**Hand-over: engine-driven petrol pump for older V8s**

I visited a spares distributor for older cars with carburetted small-block V8s. Their workshops need a mechanical diaphragm fuel pump that replaces the old one whole; nobody will repair it. They expect to sell 30,000 a year and want to pay at most 12 euros each, ex works.

**The engine gives us**
- A flat machined face with two 3/8-16 bolts, side by side, 47.6 mm apart.
- An opening for the pump's arm on the centre line, 20 mm wide, from 18 mm below the bolts to 32 mm above.
- An eccentric with 10 mm lift. It presses down on the arm about 100 mm inside the face and 17 mm above the bolts, up to 3,000 times a minute. We must still confirm its position on an engine.

**Fuel lines**
- Inlet for 5/16 in hose. Outlet for 5/16 in steel tube with a 1/2-20 inverted flare.
- Clear bores of 5 mm or more, with both ports facing away from the engine.

**What it must do**
- Hold 35 to 52 kPa with the outlet shut, which are the limits of the carburettor's float valve. The engine may run like this for long, and there is no return line.
- Deliver at least 1 L/min at 350 strokes a minute.
- Prime through a dry line from a tank 0.5 m below.
- Soften the pulses in the steel line.
- If the diaphragm tears, keep petrol out of the engine oil and show the leak outside.
- Pass a leak test at 100 kPa.

**Room and surroundings**
- At most 135 mm out from the face, 100 mm wide and 155 mm high.
- At most 0.75 kg.
- -40 to 120 °C, with petrol, hot engine oil and road salt.

**Design reasoning**

**From the eccentric to the diaphragm**

The engine fixes the movement, so I start there. I put the arm's pivot 8 mm outside the engine face and 17 mm above the bolts, level with the eccentric. The cam pad slopes about 24° at the contact, 107 mm from the pivot, so the push passes about 97 mm from it. A lift of 10 mm turns the arm 10/97 = 0.103 rad, or 5.9°.

The pull rod stands 67 mm from the pivot on the other side, and rises 67 × 0.103 = 6.9 mm. At 50 mm it would rise only 5.2 mm. At 82 mm the pump would use up the whole 135 mm of room for 8.4 mm of stroke, and 6.9 mm is already enough: on a mean working diameter of 58 mm it sweeps 18 cm³, or 6.4 L/min at 350 strokes. I give the rod 11 mm of travel in all. The eccentric uses it from 1.2 to 8.1 mm, which leaves room for errors in its position.

**A float valve that stays shut**

If the arm drove the diaphragm both ways, each turn would force 18 cm³ into a blocked line, and I would need a relief valve. Instead the arm only lifts. Its fork reaches under a collar on the rod, and a main spring alone pushes the diaphragm down. When the float valve shuts, fuel holds the diaphragm up and the fork swings idle.

Pressure is then spring force over working area. The spring has 2.5 mm wire, 33 mm outside diameter, 3.5 active coils and a rate of 4 N/mm. It is 47 mm long when free and works between 28.4 and 21.5 mm, so it gives 74 to 102 N. At the top of the stroke the loop hangs between the 42 mm lower plate and the rounded clamping edge near 69 mm, so it works on about 55 mm: 102 N / 2,376 mm² = 43 kPa. A spring 52 mm long would give 122 N and 51 kPa. The outlet valve takes 2.4 kPa of that, so the line would stand only 3 kPa under the limit. That is less than the spring's spread, so some pumps could flood a carburettor. At the bottom it is 74 N on 61 mm, or 25 kPa. At the rod's full travel the spring is 18.6 mm long, against 13.8 mm solid.

The arm needs a spring of its own to stay on the eccentric. At full lift this gives 133 N on a lever of 17 mm, or 2.3 N m. I estimate that the arm needs 1.6 N m at 3,000 strokes a minute.

**Keeping oil and petrol apart**

Oil comes down the tunnel with the arm, and petrol lies under the diaphragm. Between them is the spring room, open to the air through a 4 mm vent. A lip seal on the rod would slide at every stroke, at up to π × 6.9 mm × 50/s = 1.1 m/s. I choose a nitrile boot, whose hub grips a groove in the rod and whose rim is squeezed into the body, so it flexes and slides on nothing. A nylon retainer above the main spring holds the rim, centres the spring and guides the rod.

The boot hangs down to 20 mm above the face that clamps the diaphragm. So the vent goes low in the dome, with its lower edge at 9 mm, just above the crimp. In the tunnel's side that edge would be at 25.5 mm, and petrol would stand round the boot before a leak showed.

The pivot pin could sit in a hole drilled across the body, but each end would be a path for oil to the outside. I put it in two blind slots that open only toward the engine. The pin jams in the bottom, a tapered wedge closes each slot, and the engine's face stands 0.1 mm behind. The 20 mm opening leaves flat metal there.

**Shut for good, at 12 euros**

The diaphragm is 1 mm of nitrile on 0.25 mm of nylon cloth, with a bead round its edge. M5 screws outside that bead would need a radius of 40.8 + 2 + 5.5 + 2 = 50.3 mm, over the 100 mm width. M4 would just fit, but nobody will open this pump, and a ring of screws and tapped holes costs money. So the price decides: the lower housing is a steel pressing whose skirt is spun over the body's rim, 90 mm across. It closes on a metal stop ring, so the gap, and not the spinning force, sets the squeeze: 1.25 mm of diaphragm into 1 mm, or 20%.

Two deep-drawn cups hang under the housing and carry the ports. Each holds about 20 cm³, more than one stroke. The outlet leaves 10 mm above its cup's bottom, so air can stay above it as a cushion. Both cups lie outside the valves and add no dead volume when the pump primes.

The valves are alike, one turned over: a nitrile disc on a brass stem, over six 3 mm ports. These give 42 mm², against 28 mm² in the nipple. The tank's depth costs 750 × 9.81 × 0.5 = 3.7 kPa, so the valve springs must be light. Each presses with 0.32 N on 136 mm², and opens at 2.4 kPa.

**Making 30,000 a year**

The body has a tunnel, a spring room, pin slots and a flange, which suits die casting in aluminium A380 with slides from below and from the flange. Only the flange face, bolt holes and vent are cut. Iron would add about 40 cm³ × 4.5 g/cm³ = 180 g in the body's round part alone, and break the mass limit.

The arm is a channel pressed from 1.9 mm DC01. It is case-hardened to 58 HRC for the pad and pivot, then honed and ground. Plates, valve seats, housing and cups are DC01 pressings, zinc plated against salt. Rod, nipple, outlet fitting and flare seat are cold formed from C10C, which stays soft enough to rivet or swage. The retainer is injection moulded, and the wedges are sintered. Diaphragm and boot are compression moulded; discs and gaskets are cut from sheet. Springs are coiled. I buy the 6.35 × 31.75 mm dowel and two M6 washers.

**Putting it together**

Nipple and fitting are swaged into their cups, the flare seat goes in, and the cups go onto the housing. All this is brazed and plated before any rubber comes near. Then the valves are staked in. Plates and diaphragm are riveted on the rod; main spring, retainer, boot and collar follow. This group goes into the body from below, and the boot's hub snaps into its groove. The arm enters through the flange with pin and washers, its spring is set, and the wedges are driven and staked. Last, the housing is spun on.

**Check against the brief**

- Bolts and opening: met. Two 10.3 mm holes 47.6 mm apart; the arm is 14.5 mm wide and, with its spring, goes in between about 12 mm below the bolts and 27 mm above.
- Eccentric: met on paper, with 1.2 and 2.9 mm of rod travel spare at the ends. Its position must be confirmed.
- 3,000 strokes a minute: to be tested.
- Ports: met. Bores are 6 and 5.6 mm, and both point 33° off straight away from the engine.
- Shut-off pressure: to be tested. The main spring gives (47 − 21.5) × 4 = 102 N, or 43 kPa. Less 2.4 kPa at the outlet valve, the line holds about 41, which is 6 kPa above the lower limit and 11 under the upper. I set its final length on first samples.
- Float valve shut: the fork is free over its whole stroke of 6.9 mm, so it forces no fuel into the line. Long running isn't shown, and needs an endurance run for fork, pad and return spring.
- Flow: to be tested. The main spring leaves about 25 kPa at the bottom of the stroke. The loop turns over between strokes, which may cut the swept 6.4 L/min to about 3.
- Priming: to be tested. I estimate 28 kPa of dry suction, against the 6.1 kPa that tank and valve need.
- Pulses: to be tested.
- Torn diaphragm: the boot keeps petrol from the oil and the vent shows it, but a slow leak must first fill the spring room up to the vent, 9 mm above the clamping face. More road splash can get in there than higher up. To be tested.
- 100 kPa: to be tested. It puts about 520 N on the crimp.
- Size: met, at 120 mm out, 90 mm wide and 139 mm high.
- Mass: met, at 0.64 kg.
- Temperature, fluids and salt: to be tested, above all the rubber at -40 °C. Ordinary nitrile is good for about -30 to 100 °C, so a grade that stands both ends must be settled before release.
- Price: not costed. Pieces, tools and assembly must be added up against the 12 euros.

Some weak spots stay open. The fork meets the collar with no buffer; if they wear, a nylon washer must go between. The bolt ears are 13.5 mm thick and may be porous in the middle; if cut samples show it, they must be cored thinner. The cups are slip fits, so a fixture must aim the ports. The flare seat is an extra piece, because a plain tap can't pass a cone. The outlet's thread leaves 1.15 mm of wall at the hexagon's flats, which needs a tightening test, and a wider hexagon if it spreads.

design.py (build123d, millimetres) builds the pieces and their assembly, and ends with product, the parts list, where each made piece names the folder of its shop programs.

FILE: design.py
"""Mechanical diaphragm fuel pump, crimped type. Z runs along the pull rod, +X toward the engine."""

from itertools import pairwise
from math import copysign, radians, tan

from build123d import *


# Outlines are lists of corners; a third number is the corner's radius.
UPRIGHT = (Align.CENTER, Align.CENTER, Align.MIN)

# Body; its origin is the middle of the face that clamps the diaphragm
RIM_R, RIM_H, RIM_BEND, RIM_SLOPE = 43.5, 6.5, 2.5, 0.12
DOME_R, DOME_H = 33.5, 18
NECK_R, NECK_H = 24, 33.5
TOWER_R, TOWER_H = 15, 69
WALL, DRAFT, BLEND, SEAM = 3, 1.5, 1, 0.2
PAD_X, BACK_X, FACE_X = 61.5, 68, 75
FLANGE_TOP, FLANGE_FOOT, EAR_Y, EAR_H = 73.5, 5.5, 32, 13
PAD_TOP, PAD_FOOT, BLOCK_Y = 56, 19.5, 21.5
BOLT_PITCH, BOLT_D, BOLT_Z = 47.6, 10.3, 32.5  # for two 3/8-16 bolts, 1-7/8 in apart
TUNNEL_Y, TUNNEL_FLARE, RIB_W = 10.5, 1.2, 3
VENT_Z, VENT_D = 11, 4  # just above the crimp, so that a leak shows before it reaches the oil seal
HEAD = [(RIM_R, 1.5, 1), (RIM_R, RIM_H, RIM_BEND), (DOME_R, RIM_H + RIM_SLOPE * (RIM_R - DOME_R), BLEND), (DOME_R - 1, DOME_H - 3, 7),
        (NECK_R, DOME_H, 1.5), (NECK_R - 0.8, NECK_H, 1.5), (TOWER_R, NECK_H + 1.5, 1.5), (TOWER_R - 1.5, TOWER_H - 0.4, 1.5), (0, TOWER_H)]
TUNNEL = [(0, 10), (30, 10), (30, 30.5, 2.5), (BACK_X + 2, 21), (BACK_X + 2, 66), (0, 63.5)]
FLANGE = [(0, FLANGE_FOOT), (6.5, FLANGE_FOOT + 0.2, 12), (EAR_Y, BOLT_Z - EAR_H / 2, 2), (EAR_Y, BOLT_Z + EAR_H / 2, 2),
          (10, FLANGE_TOP - 0.3, 15), (0, FLANGE_TOP)]
PAD = [(0, PAD_FOOT), (EAR_Y + 2, PAD_FOOT + 2), (EAR_Y + 2, 41.5), (BLOCK_Y, 44, 2), (BLOCK_Y - 1, PAD_TOP - 0.6, 4), (0, PAD_TOP)]
PAD_BAR = [(59, 25), (PAD_X + 3, 24), (PAD_X + 3, PAD_TOP - 1), (59, PAD_TOP - 1)]
BAR_Y = 13.5
NECK_RIB = [(-31.5, 13), (-21, 13), (-21, 32)]
FLANGE_RIBS = [[(59, 63), (BACK_X + 2, 63), (BACK_X + 2, 73)], [(43, 30), (BACK_X + 2, 6), (BACK_X + 2, 30)]]
CEILING_Z, SEAL_R, SEAL_DEPTH = 30, 15.5, 2
GROOVE_R, GROOVE_W, GROOVE_DEPTH, STOP_R = 40.8, 3.4, 1.5, 41.9  # groove in which the diaphragm's bead can bulge both ways, and the stop ring round it
MOUTH_W, DRAIN_W = 18.9, 6
RELIEFS = [([(6, 22.5, 2), (18.2, 22.5, 2), (12.8, BOLT_Z, 8), (18.2, 42.5, 2), (6, 42.5, 2)], 10),
           ([(1.5, 10.4, 2), (8.5, 10.4, 2), (8.5, 15, 2), (1.5, 15, 2)], 4)]  # outline and depth of the flange's pockets

# Pivot. The pin jams in the bottom of two tapered slots, and a wedge in each fills it from the pin to the engine's face
PIVOT = Vector(67, 0, 49.5)
PIN_D, PIN_L, SLOT_W = 6.35, 31.75, 6.3  # dowel 1/4 x 1-1/4 in
WEDGE_Y, WEDGE_W, WEDGE_END, WEDGE_CHAMFER, WEDGE_TIGHT = 12.8, 6, FACE_X - PIVOT.X - 0.1, 1.2, 0.06

# Rocker arm; its origin is the pivot
ARM_W, ARM_T, ARM_BEND = 14.5, 1.9, 1  # a channel of 14 gauge, open below
ARM_HOLE, SWING = 6.4, 9.4
CAM_LOW, CAM_HIGH = 1, 6.9  # an eccentric of 10 mm lift uses this part of the swing, and leaves 4 mm to spare at the pad
WEB_Z, FORK_Z, HEEL_Z, FORK_X, FORK_W, FORK_L, FORK_LEAD = 8, 0.5, -7.5, -PIVOT.X - 7, 7, 9, 1.2
KNEE, SLOPE = Vector(6.5, 0, WEB_Z), 30
DOWN_SLOPE = Vector(1, 0, 0).rotate(Axis.Y, SLOPE)
OFF_SLOPE = Vector(0, 0, 1).rotate(Axis.Y, SLOPE)
DIP = KNEE + DOWN_SLOPE * 25.5
ARM_WEB = [(FORK_X - 4, FORK_Z - 4), (FORK_X + 5.5, FORK_Z, 12), (-53.5, FORK_Z, 100), (KNEE.X, KNEE.Z, 10), (DIP.X, DIP.Z, 18), (83, 12.5, 32), (130.5, -9)]
ARM_EDGE = [(FORK_X, HEEL_Z + 2, 1), (-63.5, HEEL_Z, 10), (-46.5, HEEL_Z, 20), (0, -10, 30), (30.5, -18, 30), (84.5, 1, 30), (123, -11.5, 2.5), (126, -6)]

# Sheet gauges 13, 16, 18 and 22; the diaphragm's nitrile and cloth, and the gap that they are clamped in
COLLAR_T, PLATE_T, SHEET, SEAT_T = 2.28, 1.52, 1.21, 0.76
COAT, PLY, SQUEEZED = 1, 0.25, 1

# Valve housing, cups and ports
SKIRT_R, LIP_R = RIM_R + 0.2, 39.5
FLOOR_Z, SUMP_R, DISH_R = -11.5, 16.5, 35.5
CUP_D, CUP_TAPER, CUP_Y, CUP_L, CUP_FLARE = 28, 0.7, 18, 53.5, 1.3
CUP = [(0, 0), (CUP_D / 2 - CUP_TAPER, 0, 4), (CUP_D / 2, CUP_L - 11, 100), (CUP_D / 2, CUP_L - SHEET, 0.7), (CUP_D / 2 + CUP_FLARE, CUP_L - SHEET)]
BRAZE = 0.05  # gap a side
POCKET_R, POCKET_BEND, LEDGE_Z, LEDGE_D = CUP_D / 2 - 2 * SHEET - BRAZE, 1, -19.5, 17.5
PORT_R, PORT_Z, PORT_ANGLE = CUP_D / 2 - 0.4, 10, 147
NIPPLE_D, NIPPLE_BORE, NIPPLE_L, BEAD_D, BEAD_L, NIPPLE_FOOT = 7.9, 6, 20, 9, 7, 10  # for 5/16 in fuel hose
SPIGOT_D, SWAGE_T = 11, 1  # each spigot is swaged over inside its cup before brazing
SWAGE_Z = -SHEET - SWAGE_T
NIPPLE = [(NIPPLE_D / 2, 0), (NIPPLE_FOOT / 2, 0), (NIPPLE_FOOT / 2, 0.5), (NIPPLE_D / 2, 1.3), (NIPPLE_D / 2, NIPPLE_L - BEAD_L - 1, 1),
          (BEAD_D / 2, NIPPLE_L - BEAD_L, 1), (BEAD_D / 2 - 0.2, NIPPLE_L - 1.5, 2), (NIPPLE_D / 2 - 0.2, NIPPLE_L), (NIPPLE_BORE / 2, NIPPLE_L)]
HEX_AF, HEX_R, HEX_L, HEX_FACE_R, HEX_CHAMFER = 15, 8.7, 12, 7.2, 0.7
THREAD_D, THREAD_PITCH, THREAD_L, TAP_DRILL = 12.7, 1.27, 8, 11.5  # SAE J512 inverted flare, 1/2-20 UNF, for 5/16 in tube
FLARE_DEPTH, FLARE_R, FLARE_ANGLE, FLARE_BORE = 6.35, 3.1, 42, 5.6  # the cone that the tube's flare seals on
FLARE_Z, FLARE_FOOT_R, SHANK_D = 2, 5.5, 8
FLARE_TOP = HEX_L - FLARE_DEPTH
FITTING = [(SPIGOT_D / 2, 0), (HEX_FACE_R, 0), (HEX_R, HEX_CHAMFER), (HEX_R, HEX_L - HEX_CHAMFER),
           (HEX_FACE_R, HEX_L), (TAP_DRILL / 2, HEX_L), (TAP_DRILL / 2, FLARE_Z), (SHANK_D / 2, FLARE_Z)]
FLARE_SEAT = [(FLARE_BORE / 2, -2), (SHANK_D / 2 - BRAZE, -2), (SHANK_D / 2 - BRAZE, FLARE_Z), (FLARE_FOOT_R, FLARE_Z),
              (FLARE_FOOT_R, FLARE_TOP - (FLARE_FOOT_R - FLARE_R) / tan(radians(FLARE_ANGLE))), (FLARE_R, FLARE_TOP), (FLARE_BORE / 2, FLARE_TOP)]

# Pull rod and what it carries, at rest off the engine
STROKE, STACK_Z = 11, -2.6  # the rod's whole travel, and the upper plate's underside
ROD_D, TAIL_D, TAIL_HOLE, SHOULDER_D, RIVET_D, RIVET_H = 5.5, 3.7, 3.8, 10, 5.8, 1.4
COLLAR_D, COLLAR_Z = 14, PIVOT.Z + FORK_Z
SHOULDER_Z, ROD_TOP = STACK_Z + PLATE_T, COLLAR_Z + COLLAR_T + RIVET_H
ROD = [(TAIL_D / 2, STACK_Z - SQUEEZED - PLATE_T), (TAIL_D / 2, SHOULDER_Z), (SHOULDER_D / 2, SHOULDER_Z), (SHOULDER_D / 2, SHOULDER_Z + 2),
       (ROD_D / 2, SHOULDER_Z + 3), (ROD_D / 2, COLLAR_Z), (TAIL_D / 2, COLLAR_Z), (TAIL_D / 2, COLLAR_Z + COLLAR_T)]
UPPER_PLATE = [(0, 0), (8.6, 0, 2.6), (10.8, 1.3, 1.2), (13, 0, 2.6), (20.2, 0, 2), (26.5, -2.3, 2.8),
               (26.5, 2)]  # its rib centres the spring, its rim backs the loop
LOWER_PLATE = [(0, 0), (21, 0, 3), (21, 3.1)]
EDGE_R, EDGE_Z, EDGE_W, EDGE_TOP = GROOVE_R - 0.2, 0.1 - COAT - PLY, 1.6, GROOVE_DEPTH + 0.5  # a bead round the edge, squeezed by a fifth
DIAPHRAGM = [(0, STACK_Z + EDGE_Z), (19.2, STACK_Z + EDGE_Z, 2.7), (25.6, STACK_Z - 3.4, 4), (30.2, 0.3, 3.5), (34, EDGE_Z, 4),
             (EDGE_R, EDGE_Z)]  # its loop has slack for the whole travel and no more, since slack costs delivery

# Oil seal and its retainer; their origin is the middle of the spring room's ceiling
HUB_R, HUB_Z, HUB_L, HUB_BORE, BOOT_T, SEAL_T = 4.5, -8, 3.4, 4.3, 0.8, 2.4  # 60 Shore A
BOOT = [(HUB_R - 0.9, HUB_Z + 0.1), (6.3, HUB_Z - 3.5, 2), (11.4, 0, 1), (SEAL_R - 1, 0)]
NECK_D, NECK_Z, NECK_L = 4.7, CEILING_Z + HUB_Z + 0.8, 2.7  # the rod's groove for the hub
RETAINER_T, GUIDE_D, GUIDE_L, BREATHER_D, BREATHER_R = 1.5, ROD_D + 0.3, 4, 3, 8
RETAINER = [(GUIDE_D / 2, HUB_Z - 3), (11.5, HUB_Z - 3, 1), (11.9, 0, RETAINER_T + 0.3), (19.8, 0)]

# Check valves; their origin is the middle of the seat's face
SEAT_R, SEAT_HOLE, RIDGE_R, RIDGE_H = POCKET_R - 0.13, 3, 7, 0.5  # the disc shuts on a raised hub and a ridge
FLANGE_Z = -RIDGE_H - SEAT_T
VALVE_SEAT = [(0, -SEAT_T), (2.4, -SEAT_T, 0.4), (3.2, FLANGE_Z, 1.2), (RIDGE_R - 1, FLANGE_Z, 1.2), (RIDGE_R, 0.08 - SEAT_T, 0.5),
              (RIDGE_R + 1, FLANGE_Z, 1.2), (SEAT_R, FLANGE_Z)]
GASKET_D, GASKET_T, SEAT_STAKES, STAKE_W = 22, 1, 6, 3
SEAT_Z = LEDGE_Z + 0.8 * GASKET_T
VALVE_PORTS, VALVE_PORT_D, VALVE_PORT_R = 6, 3, 4.7
DISC_D, DISC_T, DISC_HOLE, LIFT = 15.4, 1.5, 4, 2.5
STEM_TAIL, STEM_D, STEM_STOP, STEM_HEAD, STEM_L = SEAT_HOLE - 0.1, DISC_HOLE - 0.3, 5.2, 8.5, 7.3
STEM = [(STEM_TAIL / 2, -SEAT_T), (STEM_TAIL / 2, 0), (STEM_D / 2, 0), (STEM_D / 2, DISC_T + LIFT), (STEM_STOP / 2, DISC_T + LIFT),
        (STEM_STOP / 2, STEM_L), (STEM_HEAD / 2, STEM_L), (STEM_HEAD / 2, STEM_L + 1.5), (0, STEM_L + 1.5)]

# Springs. The main one gives 74 to 102 N over the eccentric's stroke, which is about 33 kPa at mid-stroke and 43 at shut-off;
# the return spring gives 2.3 N m at full lift, where the arm needs 1.6 to follow 3,000 strokes a minute
MAIN_SPRING = dict(wire=2.5, outer=33, active_coils=3.5, free_length=47, fitted_length=CEILING_Z - RETAINER_T - SHOULDER_Z)
RETURN_SPRING = dict(wire=1.8, outer=9.6, active_coils=11, free_length=35.5, fitted_length=31)
VALVE_SPRING = dict(wire=0.4, outer=6.6, active_coils=3.5, free_length=7, fitted_length=STEM_L - DISC_T)
ARM_SEAT = KNEE + DOWN_SLOPE * 15 - OFF_SLOPE * ARM_T
BODY_SEAT = PIVOT + ARM_SEAT - OFF_SLOPE * RETURN_SPRING["fitted_length"]


def profile(outline, plane=Plane.XZ):
    with BuildSketch(plane) as sketch:
        with BuildLine():
            FilletPolyline([p[:2] for p in outline], radius=[sum(p[2:]) for p in outline], close=True)
        make_face()
    return sketch.sketch


def beside(line, gap):
    """The same rounded line, gap to its left."""
    ways = [(Vector(b[:2]) - Vector(a[:2])).normalized() for a, b in pairwise(line)]
    moved = []
    for point, a, b in zip(line, ways[:1] + ways, ways + ways[-1:]):
        spot = Vector(point[:2]) + (a + b).rotate(Axis.Z, 90) * gap / (1 + a.dot(b))
        moved.append((spot.X, spot.Y, *(r - gap * copysign(1, a.cross(b).Z) for r in point[2:])))
    return moved


def sheet(line, thickness):
    """The section of a sheet that lies to the left of the line."""
    return profile(line + beside(line, thickness)[::-1])


def on_seat(along, off=0):
    """A corner measured from the return spring's seat in the body."""
    spot = BODY_SEAT + DOWN_SLOPE * along + OFF_SLOPE * off
    return spot.X, spot.Z


def off_parting(edge):
    return abs(edge.center().Y) > BLEND


def tunnel_half():
    with BuildPart() as tunnel:
        extrude(profile(TUNNEL), TUNNEL_Y, dir=(0, 1, 0))
        draft(faces().sort_by(Axis.Y)[1:-1], Plane.ZX, DRAFT)
        draft(faces().sort_by(Axis.Y)[-1], Plane.YZ, -TUNNEL_FLARE)
        fillet(faces().sort_by(Axis.Y)[-1].edges(), 1.5)
    return tunnel.part


def rib(outline, reach=RIB_W / 2, both=False):
    with BuildPart() as gusset:
        extrude(profile(outline), reach, dir=(0, 1, 0), both=both)
        fillet(edges().filter_by(off_parting), BLEND)
    return gusset.part


def body_outside(stock=0):
    """The casting before it is cored, parted on y = 0, with stock on the flange."""
    with BuildPart() as body:
        # One half of the flange, with the bolt pad on its back
        extrude(profile(PAD, Plane.YZ.offset(PAD_X)), BACK_X - PAD_X)
        with Locations((BACK_X, 0, 0)):
            Box(FACE_X + stock - BACK_X, EAR_Y + 2, FLANGE_TOP + 2, align=Align.MIN)
        draft(faces().filter_by(Axis.X).sort_by(Axis.X)[1], Plane.ZX, 2.5)
        draft(faces().sort_by(Axis.X)[0], Plane.ZX, 1)
        fillet(edges().filter_by(Axis.X, reverse=True).filter_by_position(Axis.Y, 1, EAR_Y).filter_by_position(Axis.Z, 1, FLANGE_TOP), 1.3)
        extrude(profile(FLANGE, Plane.YZ), FACE_X + 2, mode=Mode.INTERSECT)
        fillet(edges(Select.NEW).filter_by(lambda e: off_parting(e) and e.bounding_box().max.X < FACE_X - 1), BLEND)
        # Tunnel and gussets
        add(tunnel_half())
        fillet(edges(Select.NEW).filter_by(off_parting), BLEND)
        add([rib(outline) for outline in FLANGE_RIBS])
        fillet(edges(Select.NEW).filter_by(off_parting), 0.8)
        add(rib(PAD_BAR, BAR_Y))
        fillet(edges(Select.NEW).filter_by(off_parting), 0.5)
        mirror(about=Plane.XZ)
        # Rim, dome, neck and tower, with the gusset and the die's seam
        revolve(profile([(0, -SQUEEZED), (STOP_R, -SQUEEZED), *HEAD], Plane.YZ), Axis.Z)
        fillet(edges(Select.NEW), BLEND)
        add(rib(NECK_RIB, both=True))
        fillet(edges(Select.NEW), 0.8)
        seam = [(-r, *rest) for r, *rest in beside(HEAD, -SEAM)[2:-1]]
        extrude(profile([(0, RIM_H), seam[0][:2], *seam[1:], (0, TOWER_H - 2)]), 0.3, both=True)
    return body.part


def head_room():
    # Bead groove, clamping land, spring room, seal recess, tower bore and the hollow that keeps the tunnel's root thin, cored from below
    ledge, stop = CEILING_Z + SEAL_DEPTH, ROD_TOP + STROKE
    inner, outer = GROOVE_R - GROOVE_W, GROOVE_R
    with BuildPart() as room:
        revolve(profile([(0, -2), (outer + 0.2, -2), (outer - 0.1, GROOVE_DEPTH, 0.5), (inner + 0.1, GROOVE_DEPTH, 0.5), (inner, 0, 0.4),
                         (DOME_R + 1, 0, 4), (DOME_R - 2.2, 3, 5), (DOME_R - 3.7, DOME_H - 5, 4),
                         (NECK_R - WALL, DOME_H - 2, 3), (NECK_R - WALL - 0.8, CEILING_Z, 0.5), (SEAL_R, CEILING_Z), (SEAL_R - 0.1, ledge, 0.5),
                         (TOWER_R - WALL, ledge), (TOWER_R - WALL - 1.2, stop, BLEND), (0, stop)]), Axis.Z)
        with BuildSketch(Plane.XY.offset(5)), Locations((20.5, 0)):
            RectangleRounded(15, 17, 1.5)
        extrude(amount=CEILING_Z - 5, taper=1.5)
    return room.part


def reliefs(outline, depth):
    with BuildPart() as pockets:
        extrude(profile(outline, Plane.YZ.offset(FACE_X + 1)), depth + 1, dir=(-1, 0, 0), taper=3)
        fillet(edges().group_by(Axis.X)[0], BLEND)
        mirror(about=Plane.XZ)
    return pockets.part


def taper(start, end, width):
    """What lies between a pin slot's flanks from start to end, measured from the pivot, where they are width apart."""
    near, far = (width / 2 + x * tan(radians(DRAFT)) for x in (start, end))
    return profile([(start, -near), (end, -far), (end, far), (start, near)], Plane.XY)


def pin_slots():
    with BuildPart() as slots:
        with BuildSketch(Plane.XZ), Locations((PIVOT.X, PIVOT.Z)):
            Circle(SLOT_W / 2)
            add(taper(0, WEDGE_END + 2, SLOT_W))
        extrude(amount=PIN_L / 2 + 0.4, both=True)
        draft(faces().filter_by(Axis.Y), Plane.YZ.offset(PIVOT.X), -DRAFT)
        fillet(edges().filter_by(off_parting), 0.5)
    return slots.part


def arm_room():
    # Tunnel, arm's rest, oil drain, spring seat with its tooth, pin slots and pockets, cored from the flange
    sill, (out, foot) = PIVOT.Z + HEEL_Z - 0.1, on_seat(9)
    with BuildPart() as room:
        extrude(profile([(4, sill), (14.5, sill, BLEND), (14.5, 37, BLEND), (*on_seat(-5), 2), (out, foot), (out, 63.5), (4, 61.5)]), MOUTH_W / 2, both=True)
        draft(faces().filter_by(Axis.Y), Plane.YZ.offset(FACE_X), -TUNNEL_FLARE)
        fillet(edges().filter_by(off_parting).filter_by_position(Axis.X, 5, out - 1), 0.8)
        extrude(profile([(4, 38), (20, 36), (20, sill + 1), (4, sill + 1)]), DRAIN_W / 2, both=True)
        extrude(profile([on_seat(-2.6), on_seat(2.6), on_seat(2.6, 2.8)]), 1.4, both=True, mode=Mode.SUBTRACT)
        add([pin_slots(), *(reliefs(*pocket) for pocket in RELIEFS)])
    return room.part


def make_body(staked=True):
    with BuildPart() as body:
        add(body_outside())
        add([head_room(), arm_room()], mode=Mode.SUBTRACT)
        with Locations(Plane.YZ.offset(FACE_X)), Locations((0, BOLT_Z)), GridLocations(BOLT_PITCH, 0, 2, 1):
            Hole(BOLT_D / 2, FACE_X - PAD_X + 1)
        with Locations(Plane.XZ), Locations((0, VENT_Z)):  # vent, through one side of the dome
            Hole(VENT_D / 2, DOME_R + 1)
        if staked:  # the slots' edges are punched down onto the wedges' chamfers
            with Locations(PIVOT), GridLocations(0, 2 * WEDGE_Y, 1, 2):
                with Locations((WEDGE_END - WEDGE_CHAMFER / 2, 0)):
                    Box(WEDGE_CHAMFER, STAKE_W, SLOT_W + 1)
                add(make_pin_wedge(tight=0, width=STAKE_W), mode=Mode.SUBTRACT)
            with Locations((FACE_X, 0, PIVOT.Z)), GridLocations(0, 2 * WEDGE_Y, 1, 2):
                Box(WEDGE_CHAMFER, STAKE_W, SLOT_W + 1.6, mode=Mode.SUBTRACT)
    return body.part


def make_pin_wedge(tight=WEDGE_TIGHT, width=WEDGE_W):
    with BuildPart() as wedge:
        with BuildSketch(Plane.XZ):
            add(taper(PIN_D / 2, WEDGE_END, SLOT_W + tight))
            fillet(vertices().group_by(Axis.X)[0], 0.5)
            chamfer(vertices().group_by(Axis.X)[-1], WEDGE_CHAMFER)
        extrude(amount=width / 2, both=True)
    return wedge.part


def arm_form(inset):
    """All that lies under the channel's outside (inset 0) or inside (inset ARM_T)."""
    web = beside(ARM_WEB, -inset)
    with BuildPart() as form:
        extrude(profile([(web[0][0], -25), *web, (web[-1][0], -25)]), ARM_W / 2 - inset, both=True)
        fillet(faces().filter_by(Axis.Y).edges().filter_by(lambda e: e.bounding_box().min.Z > -20), ARM_BEND + ARM_T - inset)
        with Locations(Plane(ARM_SEAT + OFF_SLOPE * (ARM_T - inset + 0.8), z_dir=-OFF_SLOPE)):  # dimple that centres the return spring
            Cone(2.8 + inset / 3, 0.8 + inset / 3, 3.2, align=UPRIGHT, mode=Mode.SUBTRACT)
    return form.part


def make_rocker_arm():
    with BuildPart() as arm:
        add(arm_form(0))
        add(arm_form(ARM_T), mode=Mode.SUBTRACT)
        extrude(profile([(FORK_X, 20), *ARM_EDGE, (ARM_EDGE[-1][0], 20)]), ARM_W, both=True, mode=Mode.INTERSECT)
        with BuildSketch(), Locations((FORK_X, 0)):  # fork, with a flared mouth that finds the rod
            SlotCenterToCenter(2 * FORK_L, FORK_W)
            Ellipse(4, FORK_W / 2 + FORK_LEAD)
        extrude(amount=WEB_Z, both=True, mode=Mode.SUBTRACT)
        with Locations(Plane.XZ):
            Hole(ARM_HOLE / 2)
    return arm.part

def housing_form(inset, top):
    """All that lies within the housing's outside (inset 0) or inside (inset SHEET), up to top."""
    land, floor, ledge = inset - SQUEEZED - SHEET, FLOOR_Z + inset, LEDGE_Z - SHEET + inset
    skirt, pocket = SKIRT_R + SHEET - inset, POCKET_R + SHEET - inset
    with BuildPart() as form:
        for z, length, width in ((floor, CUP_Y + SUMP_R, SUMP_R), (land, DISH_R, DISH_R - 1)):
            with BuildSketch(Plane.XY.offset(z)):
                SlotOverall(2 * length - 1.7 * inset, 2 * width - 0.6 * inset, rotation=90)
        loft(ruled=True)
        fillet(edges().group_by(Axis.Z)[0], 2.5 - inset)
        revolve(profile([(0, land), (skirt, land, SKIRT_R - STOP_R + SHEET - inset), (skirt, top), (0, top)]), Axis.Z)
        fillet(faces().filter_by(Plane.XY).sort_by(Axis.Z)[1].inner_wires()[0].edges(), 1.3 + inset)
        section = profile([(0, ledge), (pocket, ledge, POCKET_BEND + SHEET - inset), (pocket, floor, POCKET_BEND + inset), (pocket + 2.3, floor), (0, floor + 1)])
        for y in (-CUP_Y, CUP_Y):  # pockets that take the valves inside and the cups outside
            revolve(Pos(0, y) * section, Axis((0, y, 0), (0, 0, 1)))
    return form.part


def make_valve_housing(staked=True):
    waist = RIM_H / 2
    with BuildPart() as housing:
        add(housing_form(0, waist))
        add(housing_form(SHEET, waist), mode=Mode.SUBTRACT)
        revolve(sheet([(SKIRT_R, waist), (SKIRT_R, RIM_H, RIM_BEND), (LIP_R, RIM_H + RIM_SLOPE * (RIM_R - LIP_R))], -SHEET), Axis.Z)
        with GridLocations(0, 2 * CUP_Y, 1, 2):
            Hole(LEDGE_D / 2)
        if staked:  # lugs are driven down onto each seat's rim, and squeeze its gasket
            with Locations((0, 0, SEAT_Z + SEAT_T)), GridLocations(0, 2 * CUP_Y, 1, 2), PolarLocations(POCKET_R, SEAT_STAKES):
                Box(1.2, STAKE_W, 0.8, align=UPRIGHT)
    return housing.part


def cup_form(inset, flat_r):
    """All that lies within a cup's outside (inset 0) or inside (inset SHEET), with the flat that its port's shoulder bears on."""
    line, top = beside(CUP, inset), CUP_L + inset
    with BuildPart() as form:
        revolve(profile([*line, (line[-1][0], top), (0, top)]), Axis.Z)
        if flat_r:
            with Locations(Plane((PORT_R, 0, PORT_Z), z_dir=(-1, 0, 0))):
                add(turned(beside([(0, 0), (flat_r, 0, 1.5), (flat_r + 1.7, 4.7)], inset) + [(0, 4.7)]))
    return form.part


def fuel_cup(spigot_d, flat_r=0):
    with BuildPart() as cup:
        add(cup_form(0, flat_r))
        add(cup_form(SHEET, flat_r), mode=Mode.SUBTRACT)
        with BuildSketch(Plane.YZ), Locations((0, PORT_Z)):
            Circle(spigot_d / 2 + BRAZE)
        extrude(amount=CUP_D, mode=Mode.SUBTRACT)
    return cup.part


def turned(outline):
    with BuildPart() as part:
        revolve(profile(outline), Axis.Z)
    return part.part


def ring(outer, bore, height):
    with BuildPart() as part:
        with BuildSketch():
            Circle(outer / 2)
            Circle(bore / 2, mode=Mode.SUBTRACT)
        extrude(amount=height)
    return part.part


def pressing(line, thickness, hole):
    with BuildPart() as part:
        revolve(sheet(line, thickness), Axis.Z)
        Hole(hole / 2)
    return part.part


def coil(spring):
    return ring(spring["outer"], spring["outer"] - 2 * spring["wire"], spring["fitted_length"])  # the room that the coils take


def rivet_head(z, d, height):
    """From the axis round to the face at z; a negative height hangs below it."""
    return [(0, z + height), (d / 2, z + height, 0.8 * abs(height)), (d / 2, z)]


def swaged_end(d, bore):
    """A port's spigot, from its bore round to the cup's wall."""
    return [(bore / 2, SWAGE_Z), (d / 2 + SWAGE_T, SWAGE_Z, 0.6), (d / 2 + SWAGE_T, -SHEET), (d / 2, -SHEET)]


def make_inlet_cup():
    return fuel_cup(NIPPLE_D, NIPPLE_FOOT / 2 + 1.2)


def make_outlet_cup():
    return fuel_cup(SPIGOT_D, HEX_FACE_R + 0.8)


def make_hose_nipple():
    return turned(swaged_end(NIPPLE_D, NIPPLE_BORE) + NIPPLE)


def make_outlet_fitting(outline=swaged_end(SPIGOT_D, SHANK_D) + FITTING, tapped=True):
    with BuildPart() as fitting:
        with BuildSketch():
            RegularPolygon(HEX_AF / 2, 6, major_radius=False)
        extrude(amount=HEX_L, both=True)
        revolve(profile(outline), Axis.Z, mode=Mode.INTERSECT)
        if tapped:
            with Locations((0, 0, HEX_L)):
                Hole(THREAD_D / 2, THREAD_L)
    return fitting.part


def make_flare_seat():
    return turned(FLARE_SEAT)  # brazed in after tapping, since a plain tap can't pass a cone in the socket


def grooved_rod(outline):
    with BuildPart() as rod:
        add(turned(outline))
        with Locations((0, 0, NECK_Z)):
            add(ring(SHOULDER_D, NECK_D, NECK_L), mode=Mode.SUBTRACT)
    return rod.part


def make_pull_rod():
    return grooved_rod(rivet_head(ROD[0][1], RIVET_D, -RIVET_H) + ROD + rivet_head(ROD[-1][1], RIVET_D, RIVET_H)[::-1])


def make_rod_collar():
    return ring(COLLAR_D, TAIL_HOLE, COLLAR_T)


def make_upper_plate():
    return pressing(UPPER_PLATE, PLATE_T, TAIL_HOLE)


def make_lower_plate():
    return pressing(LOWER_PLATE, PLATE_T, TAIL_HOLE)


def make_seal_retainer():
    # A cup that centres the main spring, shields the boot and guides the rod; holes let the boot breathe
    bore, top = RETAINER[0]
    with BuildPart() as retainer:
        revolve(sheet(RETAINER, -RETAINER_T), Axis.Z)
        revolve(profile([(bore, top), (bore, top - GUIDE_L + 0.5), (bore + 0.4, top - GUIDE_L), (bore + RETAINER_T, top - GUIDE_L),
                         (bore + RETAINER_T + 0.3, top)]), Axis.Z)
        with PolarLocations(BREATHER_R, 3):
            Hole(BREATHER_D / 2)
    return retainer.part


def ply_line():
    """Where the nitrile, which faces the fuel, meets the nylon cloth on its back; the cloth turns up into the bead."""
    *loop, (_, z) = beside(DIAPHRAGM, COAT)
    r = EDGE_R - EDGE_W + PLY
    return [*loop, (r, z, 0.6), (r, EDGE_TOP)]


def make_diaphragm_ply():
    return pressing(ply_line(), PLY, TAIL_HOLE)


def make_diaphragm():
    with BuildPart() as diaphragm:
        revolve(profile([*DIAPHRAGM, (EDGE_R, EDGE_TOP, 0.8), *ply_line()[::-1]]), Axis.Z)
        Hole(TAIL_D / 2 - 0.2)  # stretched onto the rod
    return diaphragm.part


def make_oil_seal():
    # A boot that flexes: its hub grips the rod's groove, and the main spring squeezes its ridge against the body
    bore, rim, ridge, web = HUB_BORE / 2, SEAL_R - 0.1, SEAL_R - 1.4, SEAL_T - 1
    with BuildPart() as seal:
        revolve(sheet(BOOT, BOOT_T), Axis.Z)
        revolve(profile([(bore, HUB_Z + 1.2), (ROD_D / 2 + 0.2, HUB_Z), (HUB_R, HUB_Z), (HUB_R, HUB_Z + HUB_L, 1), (bore, HUB_Z + HUB_L, 0.3)]), Axis.Z)
        revolve(profile([(ridge - 0.9, 0), (rim, 0), (rim, web), (ridge + 0.45, web), (ridge + 0.15, SEAL_T),
                         (ridge - 0.15, SEAL_T), (ridge - 0.45, web), (ridge - 0.9, BOOT_T)]), Axis.Z)
    return seal.part


def make_valve_seat():
    with BuildPart() as seat:
        add(pressing(VALVE_SEAT, SEAT_T, SEAT_HOLE))
        with PolarLocations(VALVE_PORT_R, VALVE_PORTS):
            Hole(VALVE_PORT_D / 2)
    return seat.part


def make_valve_stem():
    return turned(rivet_head(-SEAT_T, 1.6 * STEM_TAIL, -1) + STEM)


def make_valve_disc():
    return ring(DISC_D, DISC_HOLE, DISC_T)


def make_valve_gasket():
    return ring(GASKET_D, LEDGE_D, GASKET_T)


def make_main_spring():
    return coil(MAIN_SPRING)


def make_return_spring():
    return coil(RETURN_SPRING)


def make_valve_spring():
    return coil(VALVE_SPRING)


def make_pivot_pin():
    with BuildPart() as pin:
        Cylinder(PIN_D / 2, PIN_L)
        chamfer(edges().filter_by(GeomType.CIRCLE), 0.5)
    return pin.part


def make_spacer_washer():
    return ring(12, 6.4, 1.6)  # ISO 7089 M6


if __name__ == "__main__":
    OUT, ACROSS, UP = Vector(1, 0, 0), Vector(0, 1, 0), Vector(0, 0, 1)
    origin = UP * (CUP_L - FLOOR_Z)
    pump, pivot = Pos(origin), Pos(origin + PIVOT)
    inlet, outlet = (Pos(0, y) * Rot(0, 0, PORT_ANGLE) for y in (CUP_Y, -CUP_Y))
    port = Pos(PORT_R, 0, PORT_Z) * Rot(0, 90, 0)
    valves = [pump * Pos(0, CUP_Y, SEAT_Z - FLANGE_Z), pump * Pos(0, -CUP_Y, SEAT_Z - RIDGE_H) * Rot(180, 0, 0)]
    assembly = Compound(children=[
        pump * make_body(),  # Body-1
        pivot * make_rocker_arm(),  # Rocker arm-1
        pivot * Rot(90, 0, 0) * make_pivot_pin(),  # Pivot pin-1
        *[pivot * Pos(0, y) * make_pin_wedge() for y in (WEDGE_Y, -WEDGE_Y)],  # Pin wedge
        *[pivot * Rot(turn, 0, 0) * Pos(0, 0, ARM_W / 2 + 0.15) * make_spacer_washer() for turn in (90, -90)],  # Spacer washer
        pump * Pos(BODY_SEAT) * Rot(0, SLOPE, 0) * make_return_spring(),  # Return spring-1
        pump * make_pull_rod(),  # Pull rod-1
        pump * Pos(0, 0, COLLAR_Z) * make_rod_collar(),  # Rod collar-1
        pump * Pos(0, 0, CEILING_Z) * make_oil_seal(),  # Oil seal-1
        pump * Pos(0, 0, CEILING_Z) * make_seal_retainer(),  # Seal retainer-1
        pump * Pos(0, 0, SHOULDER_Z) * make_main_spring(),  # Main spring-1
        pump * Pos(0, 0, STACK_Z) * make_upper_plate(),  # Upper plate-1
        pump * make_diaphragm_ply(),  # Diaphragm ply-1
        pump * make_diaphragm(),  # Diaphragm-1
        pump * Pos(0, 0, STACK_Z - SQUEEZED) * Rot(180, 0, 0) * make_lower_plate(),  # Lower plate-1
        pump * make_valve_housing(),  # Valve housing-1
        inlet * make_inlet_cup(),  # Inlet cup-1
        outlet * make_outlet_cup(),  # Outlet cup-1
        inlet * port * make_hose_nipple(),  # Hose nipple-1
        outlet * port * Rot(0, 0, 30) * make_outlet_fitting(),  # Outlet fitting-1
        outlet * port * make_flare_seat(),  # Flare seat-1
        *[pump * Pos(0, y, (SEAT_Z + LEDGE_Z - GASKET_T) / 2) * make_valve_gasket() for y in (CUP_Y, -CUP_Y)],  # Valve gasket
        *[valve * make_valve_seat() for valve in valves],  # Valve seat
        *[valve * make_valve_stem() for valve in valves],  # Valve stem
        *[valve * make_valve_disc() for valve in valves],  # Valve disc
        *[valve * Pos(0, 0, DISC_T) * make_valve_spring() for valve in valves],  # Valve spring
    ])

    def at(place, z):
        return (place * Pos(0, 0, z)).position

    def put(name, way, travel):
        return {"put": [name], "from": way, "travel": travel}

    def made(name, material, finish, **more):
        return {name: {"folder": name.lower().replace(" ", "_"), "material": material, "finish": finish, **more}}

    yellow_zinc = "brass-coloured zinc"  # zinc plate, passivated yellow, with no brass in it
    port_way = OUT.rotate(Axis.Z, PORT_ANGLE)
    flexing = ["Diaphragm-1", "Diaphragm ply-1", "Oil seal-1"]
    checks = [(1, "inlet", valves[0], UP), (2, "outlet", valves[1], -UP)]
    cycle = [({"inlet": LIFT}, 0.1), ({"rocker": CAM_HIGH}, 0.8), ({"inlet": 0}, 0.1), ({"outlet": LIFT}, 0.1), ({"rocker": CAM_LOW}, 0.8), ({"outlet": 0}, 0.1)]
    product = {
        "name": "Mechanical fuel pump",
        "yearly": 30000,
        "part_of": "car V8 petrol engine",
        "stands": False,
        "mounted": ["Body-1"],
        "pieces": {
            **made("Body", "aluminium A380", "aluminium", set=True),
            **made("Rocker arm", "steel DC01", "blackened steel"),
            **made("Pin wedge", "sintered steel", "steel"),
            **made("Return spring", "spring steel", "blackened steel"),  # black phosphate, as on the main spring
            **made("Pull rod", "cold-heading steel C10C", "zinc steel", set=True),
            **made("Rod collar", "steel DC01", "blackened steel"),
            **made("Oil seal", "rubber NBR", "black rubber"),
            **made("Seal retainer", "PA6-GF30", "black plastic"),
            **made("Main spring", "spring steel", "blackened steel"),
            **made("Upper plate", "steel DC01", "zinc steel"),
            **made("Diaphragm ply", "fabric", "black fabric"),
            **made("Diaphragm", "rubber NBR", "black rubber"),
            **made("Lower plate", "steel DC01", "zinc steel"),
            **made("Valve housing", "steel DC01", yellow_zinc, set=True),
            **made("Inlet cup", "steel DC01", yellow_zinc, set=True),
            **made("Outlet cup", "steel DC01", yellow_zinc, set=True),
            **made("Hose nipple", "cold-heading steel C10C", yellow_zinc, set=True),
            **made("Outlet fitting", "cold-heading steel C10C", yellow_zinc, set=True),
            **made("Flare seat", "cold-heading steel C10C", yellow_zinc),
            **made("Valve gasket", "rubber NBR", "black rubber"),
            **made("Valve seat", "steel DC01", "zinc steel"),
            **made("Valve stem", "brass C260", "brass", set=True),
            **made("Valve disc", "rubber NBR", "black rubber"),
            **made("Valve spring", "stainless steel 304", "stainless steel"),
            "Pivot pin": {"bought": "hardened and ground dowel pin 6.35 x 31.75", "material": "hardened steel", "finish": "steel", "grams": 8},
            "Spacer washer": {"bought": "ISO7089 M6"},
        },
        "bodies": {
            "frame": ["Body-1", *flexing],  # only their edges stand still; their middles go with the rod
            "arm": ["Rocker arm-1"],
            "rod": ["Pull rod-1", "Rod collar-1", "Upper plate-1", "Lower plate-1"],
            "inlet disc": ["Valve disc-1"],
            "outlet disc": ["Valve disc-2"],
        },
        "joins": [
            *[["Body-1", f"Pin wedge-{n}", "stake"] for n in (1, 2)],
            ["Diaphragm-1", "Diaphragm ply-1", "overmould"],
            ["Valve housing-1", "Body-1", "crimp"],  # it closes metal to metal, and shuts the diaphragm's bead in its groove
            ["Inlet cup-1", "Valve housing-1", "solder"],  # copper brazed in a furnace, like the next four
            ["Outlet cup-1", "Valve housing-1", "solder"],
            ["Hose nipple-1", "Inlet cup-1", "solder"],
            ["Outlet fitting-1", "Outlet cup-1", "solder"],
            ["Flare seat-1", "Outlet fitting-1", "solder"],
            ["Hose nipple-1", "Inlet cup-1", "stake"],
            ["Outlet fitting-1", "Outlet cup-1", "stake"],
            ["Pull rod-1", "Lower plate-1", "stake"],  # the rivet clamps both plates and the diaphragm on the rod's shoulder
            ["Pull rod-1", "Rod collar-1", "stake"],
            *[["Valve housing-1", f"Valve seat-{n}", "stake"] for n in (1, 2)],
            *[[f"Valve stem-{n}", f"Valve seat-{n}", "stake"] for n in (1, 2)],
        ],
        "joints": [
            {"name": "rocker", "type": "hinge", "on": "frame", "moves": "arm", "at": pivot.position, "axis": ACROSS, "range": [0, SWING]},
            # The rod runs in retainer and diaphragm: it can lean a little, and it can't turn
            {"name": "stroke", "type": "slide", "on": "frame", "moves": "rod", "at": at(pump, CEILING_Z), "axis": UP, "range": [0, STROKE]},
            *[{"name": name, "type": "slide", "on": "frame", "moves": f"{name} disc", "at": valve.position, "axis": way, "range": [0, LIFT], "holds_by": "load"}
              for _, name, valve, way in checks],
        ],
        "slings": [[copy, "frame", "rod"] for copy in flexing],  # they flex and are no stop
        "followers": [{"joint": "stroke", "between": ["Rod collar-1", "Rocker arm-1"], "toward": -1}],
        "stops": [  # arm and rod meet theirs only off the engine
            {"joint": "rocker", "at": 0, "between": ["Rocker arm-1", "Body-1"]},
            {"joint": "stroke", "at": STROKE, "between": ["Pull rod-1", "Body-1"]},
            *[{"joint": name, "at": end, "between": [f"Valve disc-{n}", f"Valve {stop}-{n}"]} for n, name, *_ in checks for end, stop in ((0, "seat"), (LIFT, "stem"))],
        ],
        "springs": [
            {"copy": "Main spring-1", "from": ["rod", at(pump, SHOULDER_Z)], "to": ["frame", at(pump, CEILING_Z - RETAINER_T)]},
            {"copy": "Return spring-1", "from": ["frame", origin + BODY_SEAT], "to": ["arm", origin + PIVOT + ARM_SEAT]},
            *[{"copy": f"Valve spring-{n}", "from": [f"{name} disc", at(valve, DISC_T)], "to": ["frame", at(valve, STEM_L)]} for n, name, valve, _ in checks],
        ],
        "order": [
            *[{"group": f"{name} valve", "steps": [{"put": [f"Valve stem-{n}"]}, *(put(f"Valve {piece}-{n}", -way, 10 * k) for k, piece in enumerate(("spring", "disc", "seat"), 1))]}
              for n, name, _, way in checks],
            {"group": "inlet cup", "steps": [{"put": ["Inlet cup-1"]}, put("Hose nipple-1", port_way, 15)]},
            {"group": "outlet cup", "steps": [{"put": ["Outlet cup-1"]}, put("Outlet fitting-1", port_way, 15), put("Flare seat-1", port_way, 35)]},
            {"group": "housing", "steps": [  # it is brazed and plated before the valves go in
                {"put": ["Valve housing-1"]}, put("@inlet cup", -UP, 20), put("@outlet cup", -UP, 20),
                put("Valve gasket-1", UP, 35), put("Valve gasket-2", UP, 35), put("@inlet valve", UP, 60), put("@outlet valve", UP, 45)]},
            {"group": "diaphragm", "steps": [{"put": ["Diaphragm ply-1"]}, {"put": ["Diaphragm-1"], "in_place": "poured"}]},
            {"group": "plunger", "steps": [
                {"put": ["Pull rod-1"]}, put("Upper plate-1", -UP, 15), put("@diaphragm", -UP, 30), put("Lower plate-1", -UP, 55),
                put("Main spring-1", UP, 65), put("Seal retainer-1", UP, 80), put("Oil seal-1", UP, 95), put("Rod collar-1", UP, 85)]},
            {"group": "arm", "steps": [
                {"put": ["Rocker arm-1"]}, put("Pivot pin-1", -ACROSS, 30), put("Spacer washer-1", -ACROSS, 45), put("Spacer washer-2", ACROSS, 15)]},
            {"put": ["Body-1"]},
            put("@plunger", -UP, 150),  # its spring stands free until now; as it is squeezed, the seal's oiled hub snaps into the rod's groove
            put("@arm", OUT, 90),  # a jig holds the rod up against the main spring meanwhile
            put("Return spring-1", DOWN_SLOPE, 40),  # it goes onto tooth and dimple just before the pin enters its slots
            put("Pin wedge-1", OUT, 20), put("Pin wedge-2", OUT, 20),
            put("@housing", -UP, 280),  # the rim is spun with the arm held at full lift
        ],
        "tolerances": {"Body": {
            "datums": [[FACE_X, 0, FLANGE_TOP - 3], *([BACK_X, y * (BOLT_PITCH + BOLT_D) / 2, BOLT_Z] for y in (1, -1))],
            "features": [{"at": [PIVOT.X - SLOT_W / 2, y, PIVOT.Z], "size": [-0.05, 0.05]} for y in (WEDGE_Y, -WEDGE_Y)]}},
        "show": [{"move": move, "seconds": seconds} for move, seconds in 3 * cycle],
        "spec": {
            "size": [240, 90, 140], "grams": 640, "use": "vehicle", "celsius": [-40, 120], "rpm": 3000,
            "mates": [["Body-1", f"holes {BOLT_PITCH}"], ["Outlet fitting-1", "1/2-20"]],
            # The motor is the engine's eccentric, which can give far more than this and uses 6.9 mm of the travel
            "work": [{"drive": "rocker", "by": "motor", "out": "stroke", "travel": STROKE, "newtons": 115, "rated": 30000}],
            "loads": [{"in": "Valve housing-1", "bar": 1}],
            # The two valves open in turn as it pumps
            "flows": [{"of": "petrol", "bar": 0.43, "in": at(inlet * port, NIPPLE_L - BEAD_L), "out": at(outlet * port, HEX_L - THREAD_L),
                       "open": {"inlet": LIFT, "outlet": LIFT}, "shut": {"inlet": 0, "outlet": 0}, "bore": 5}],
        },
    }
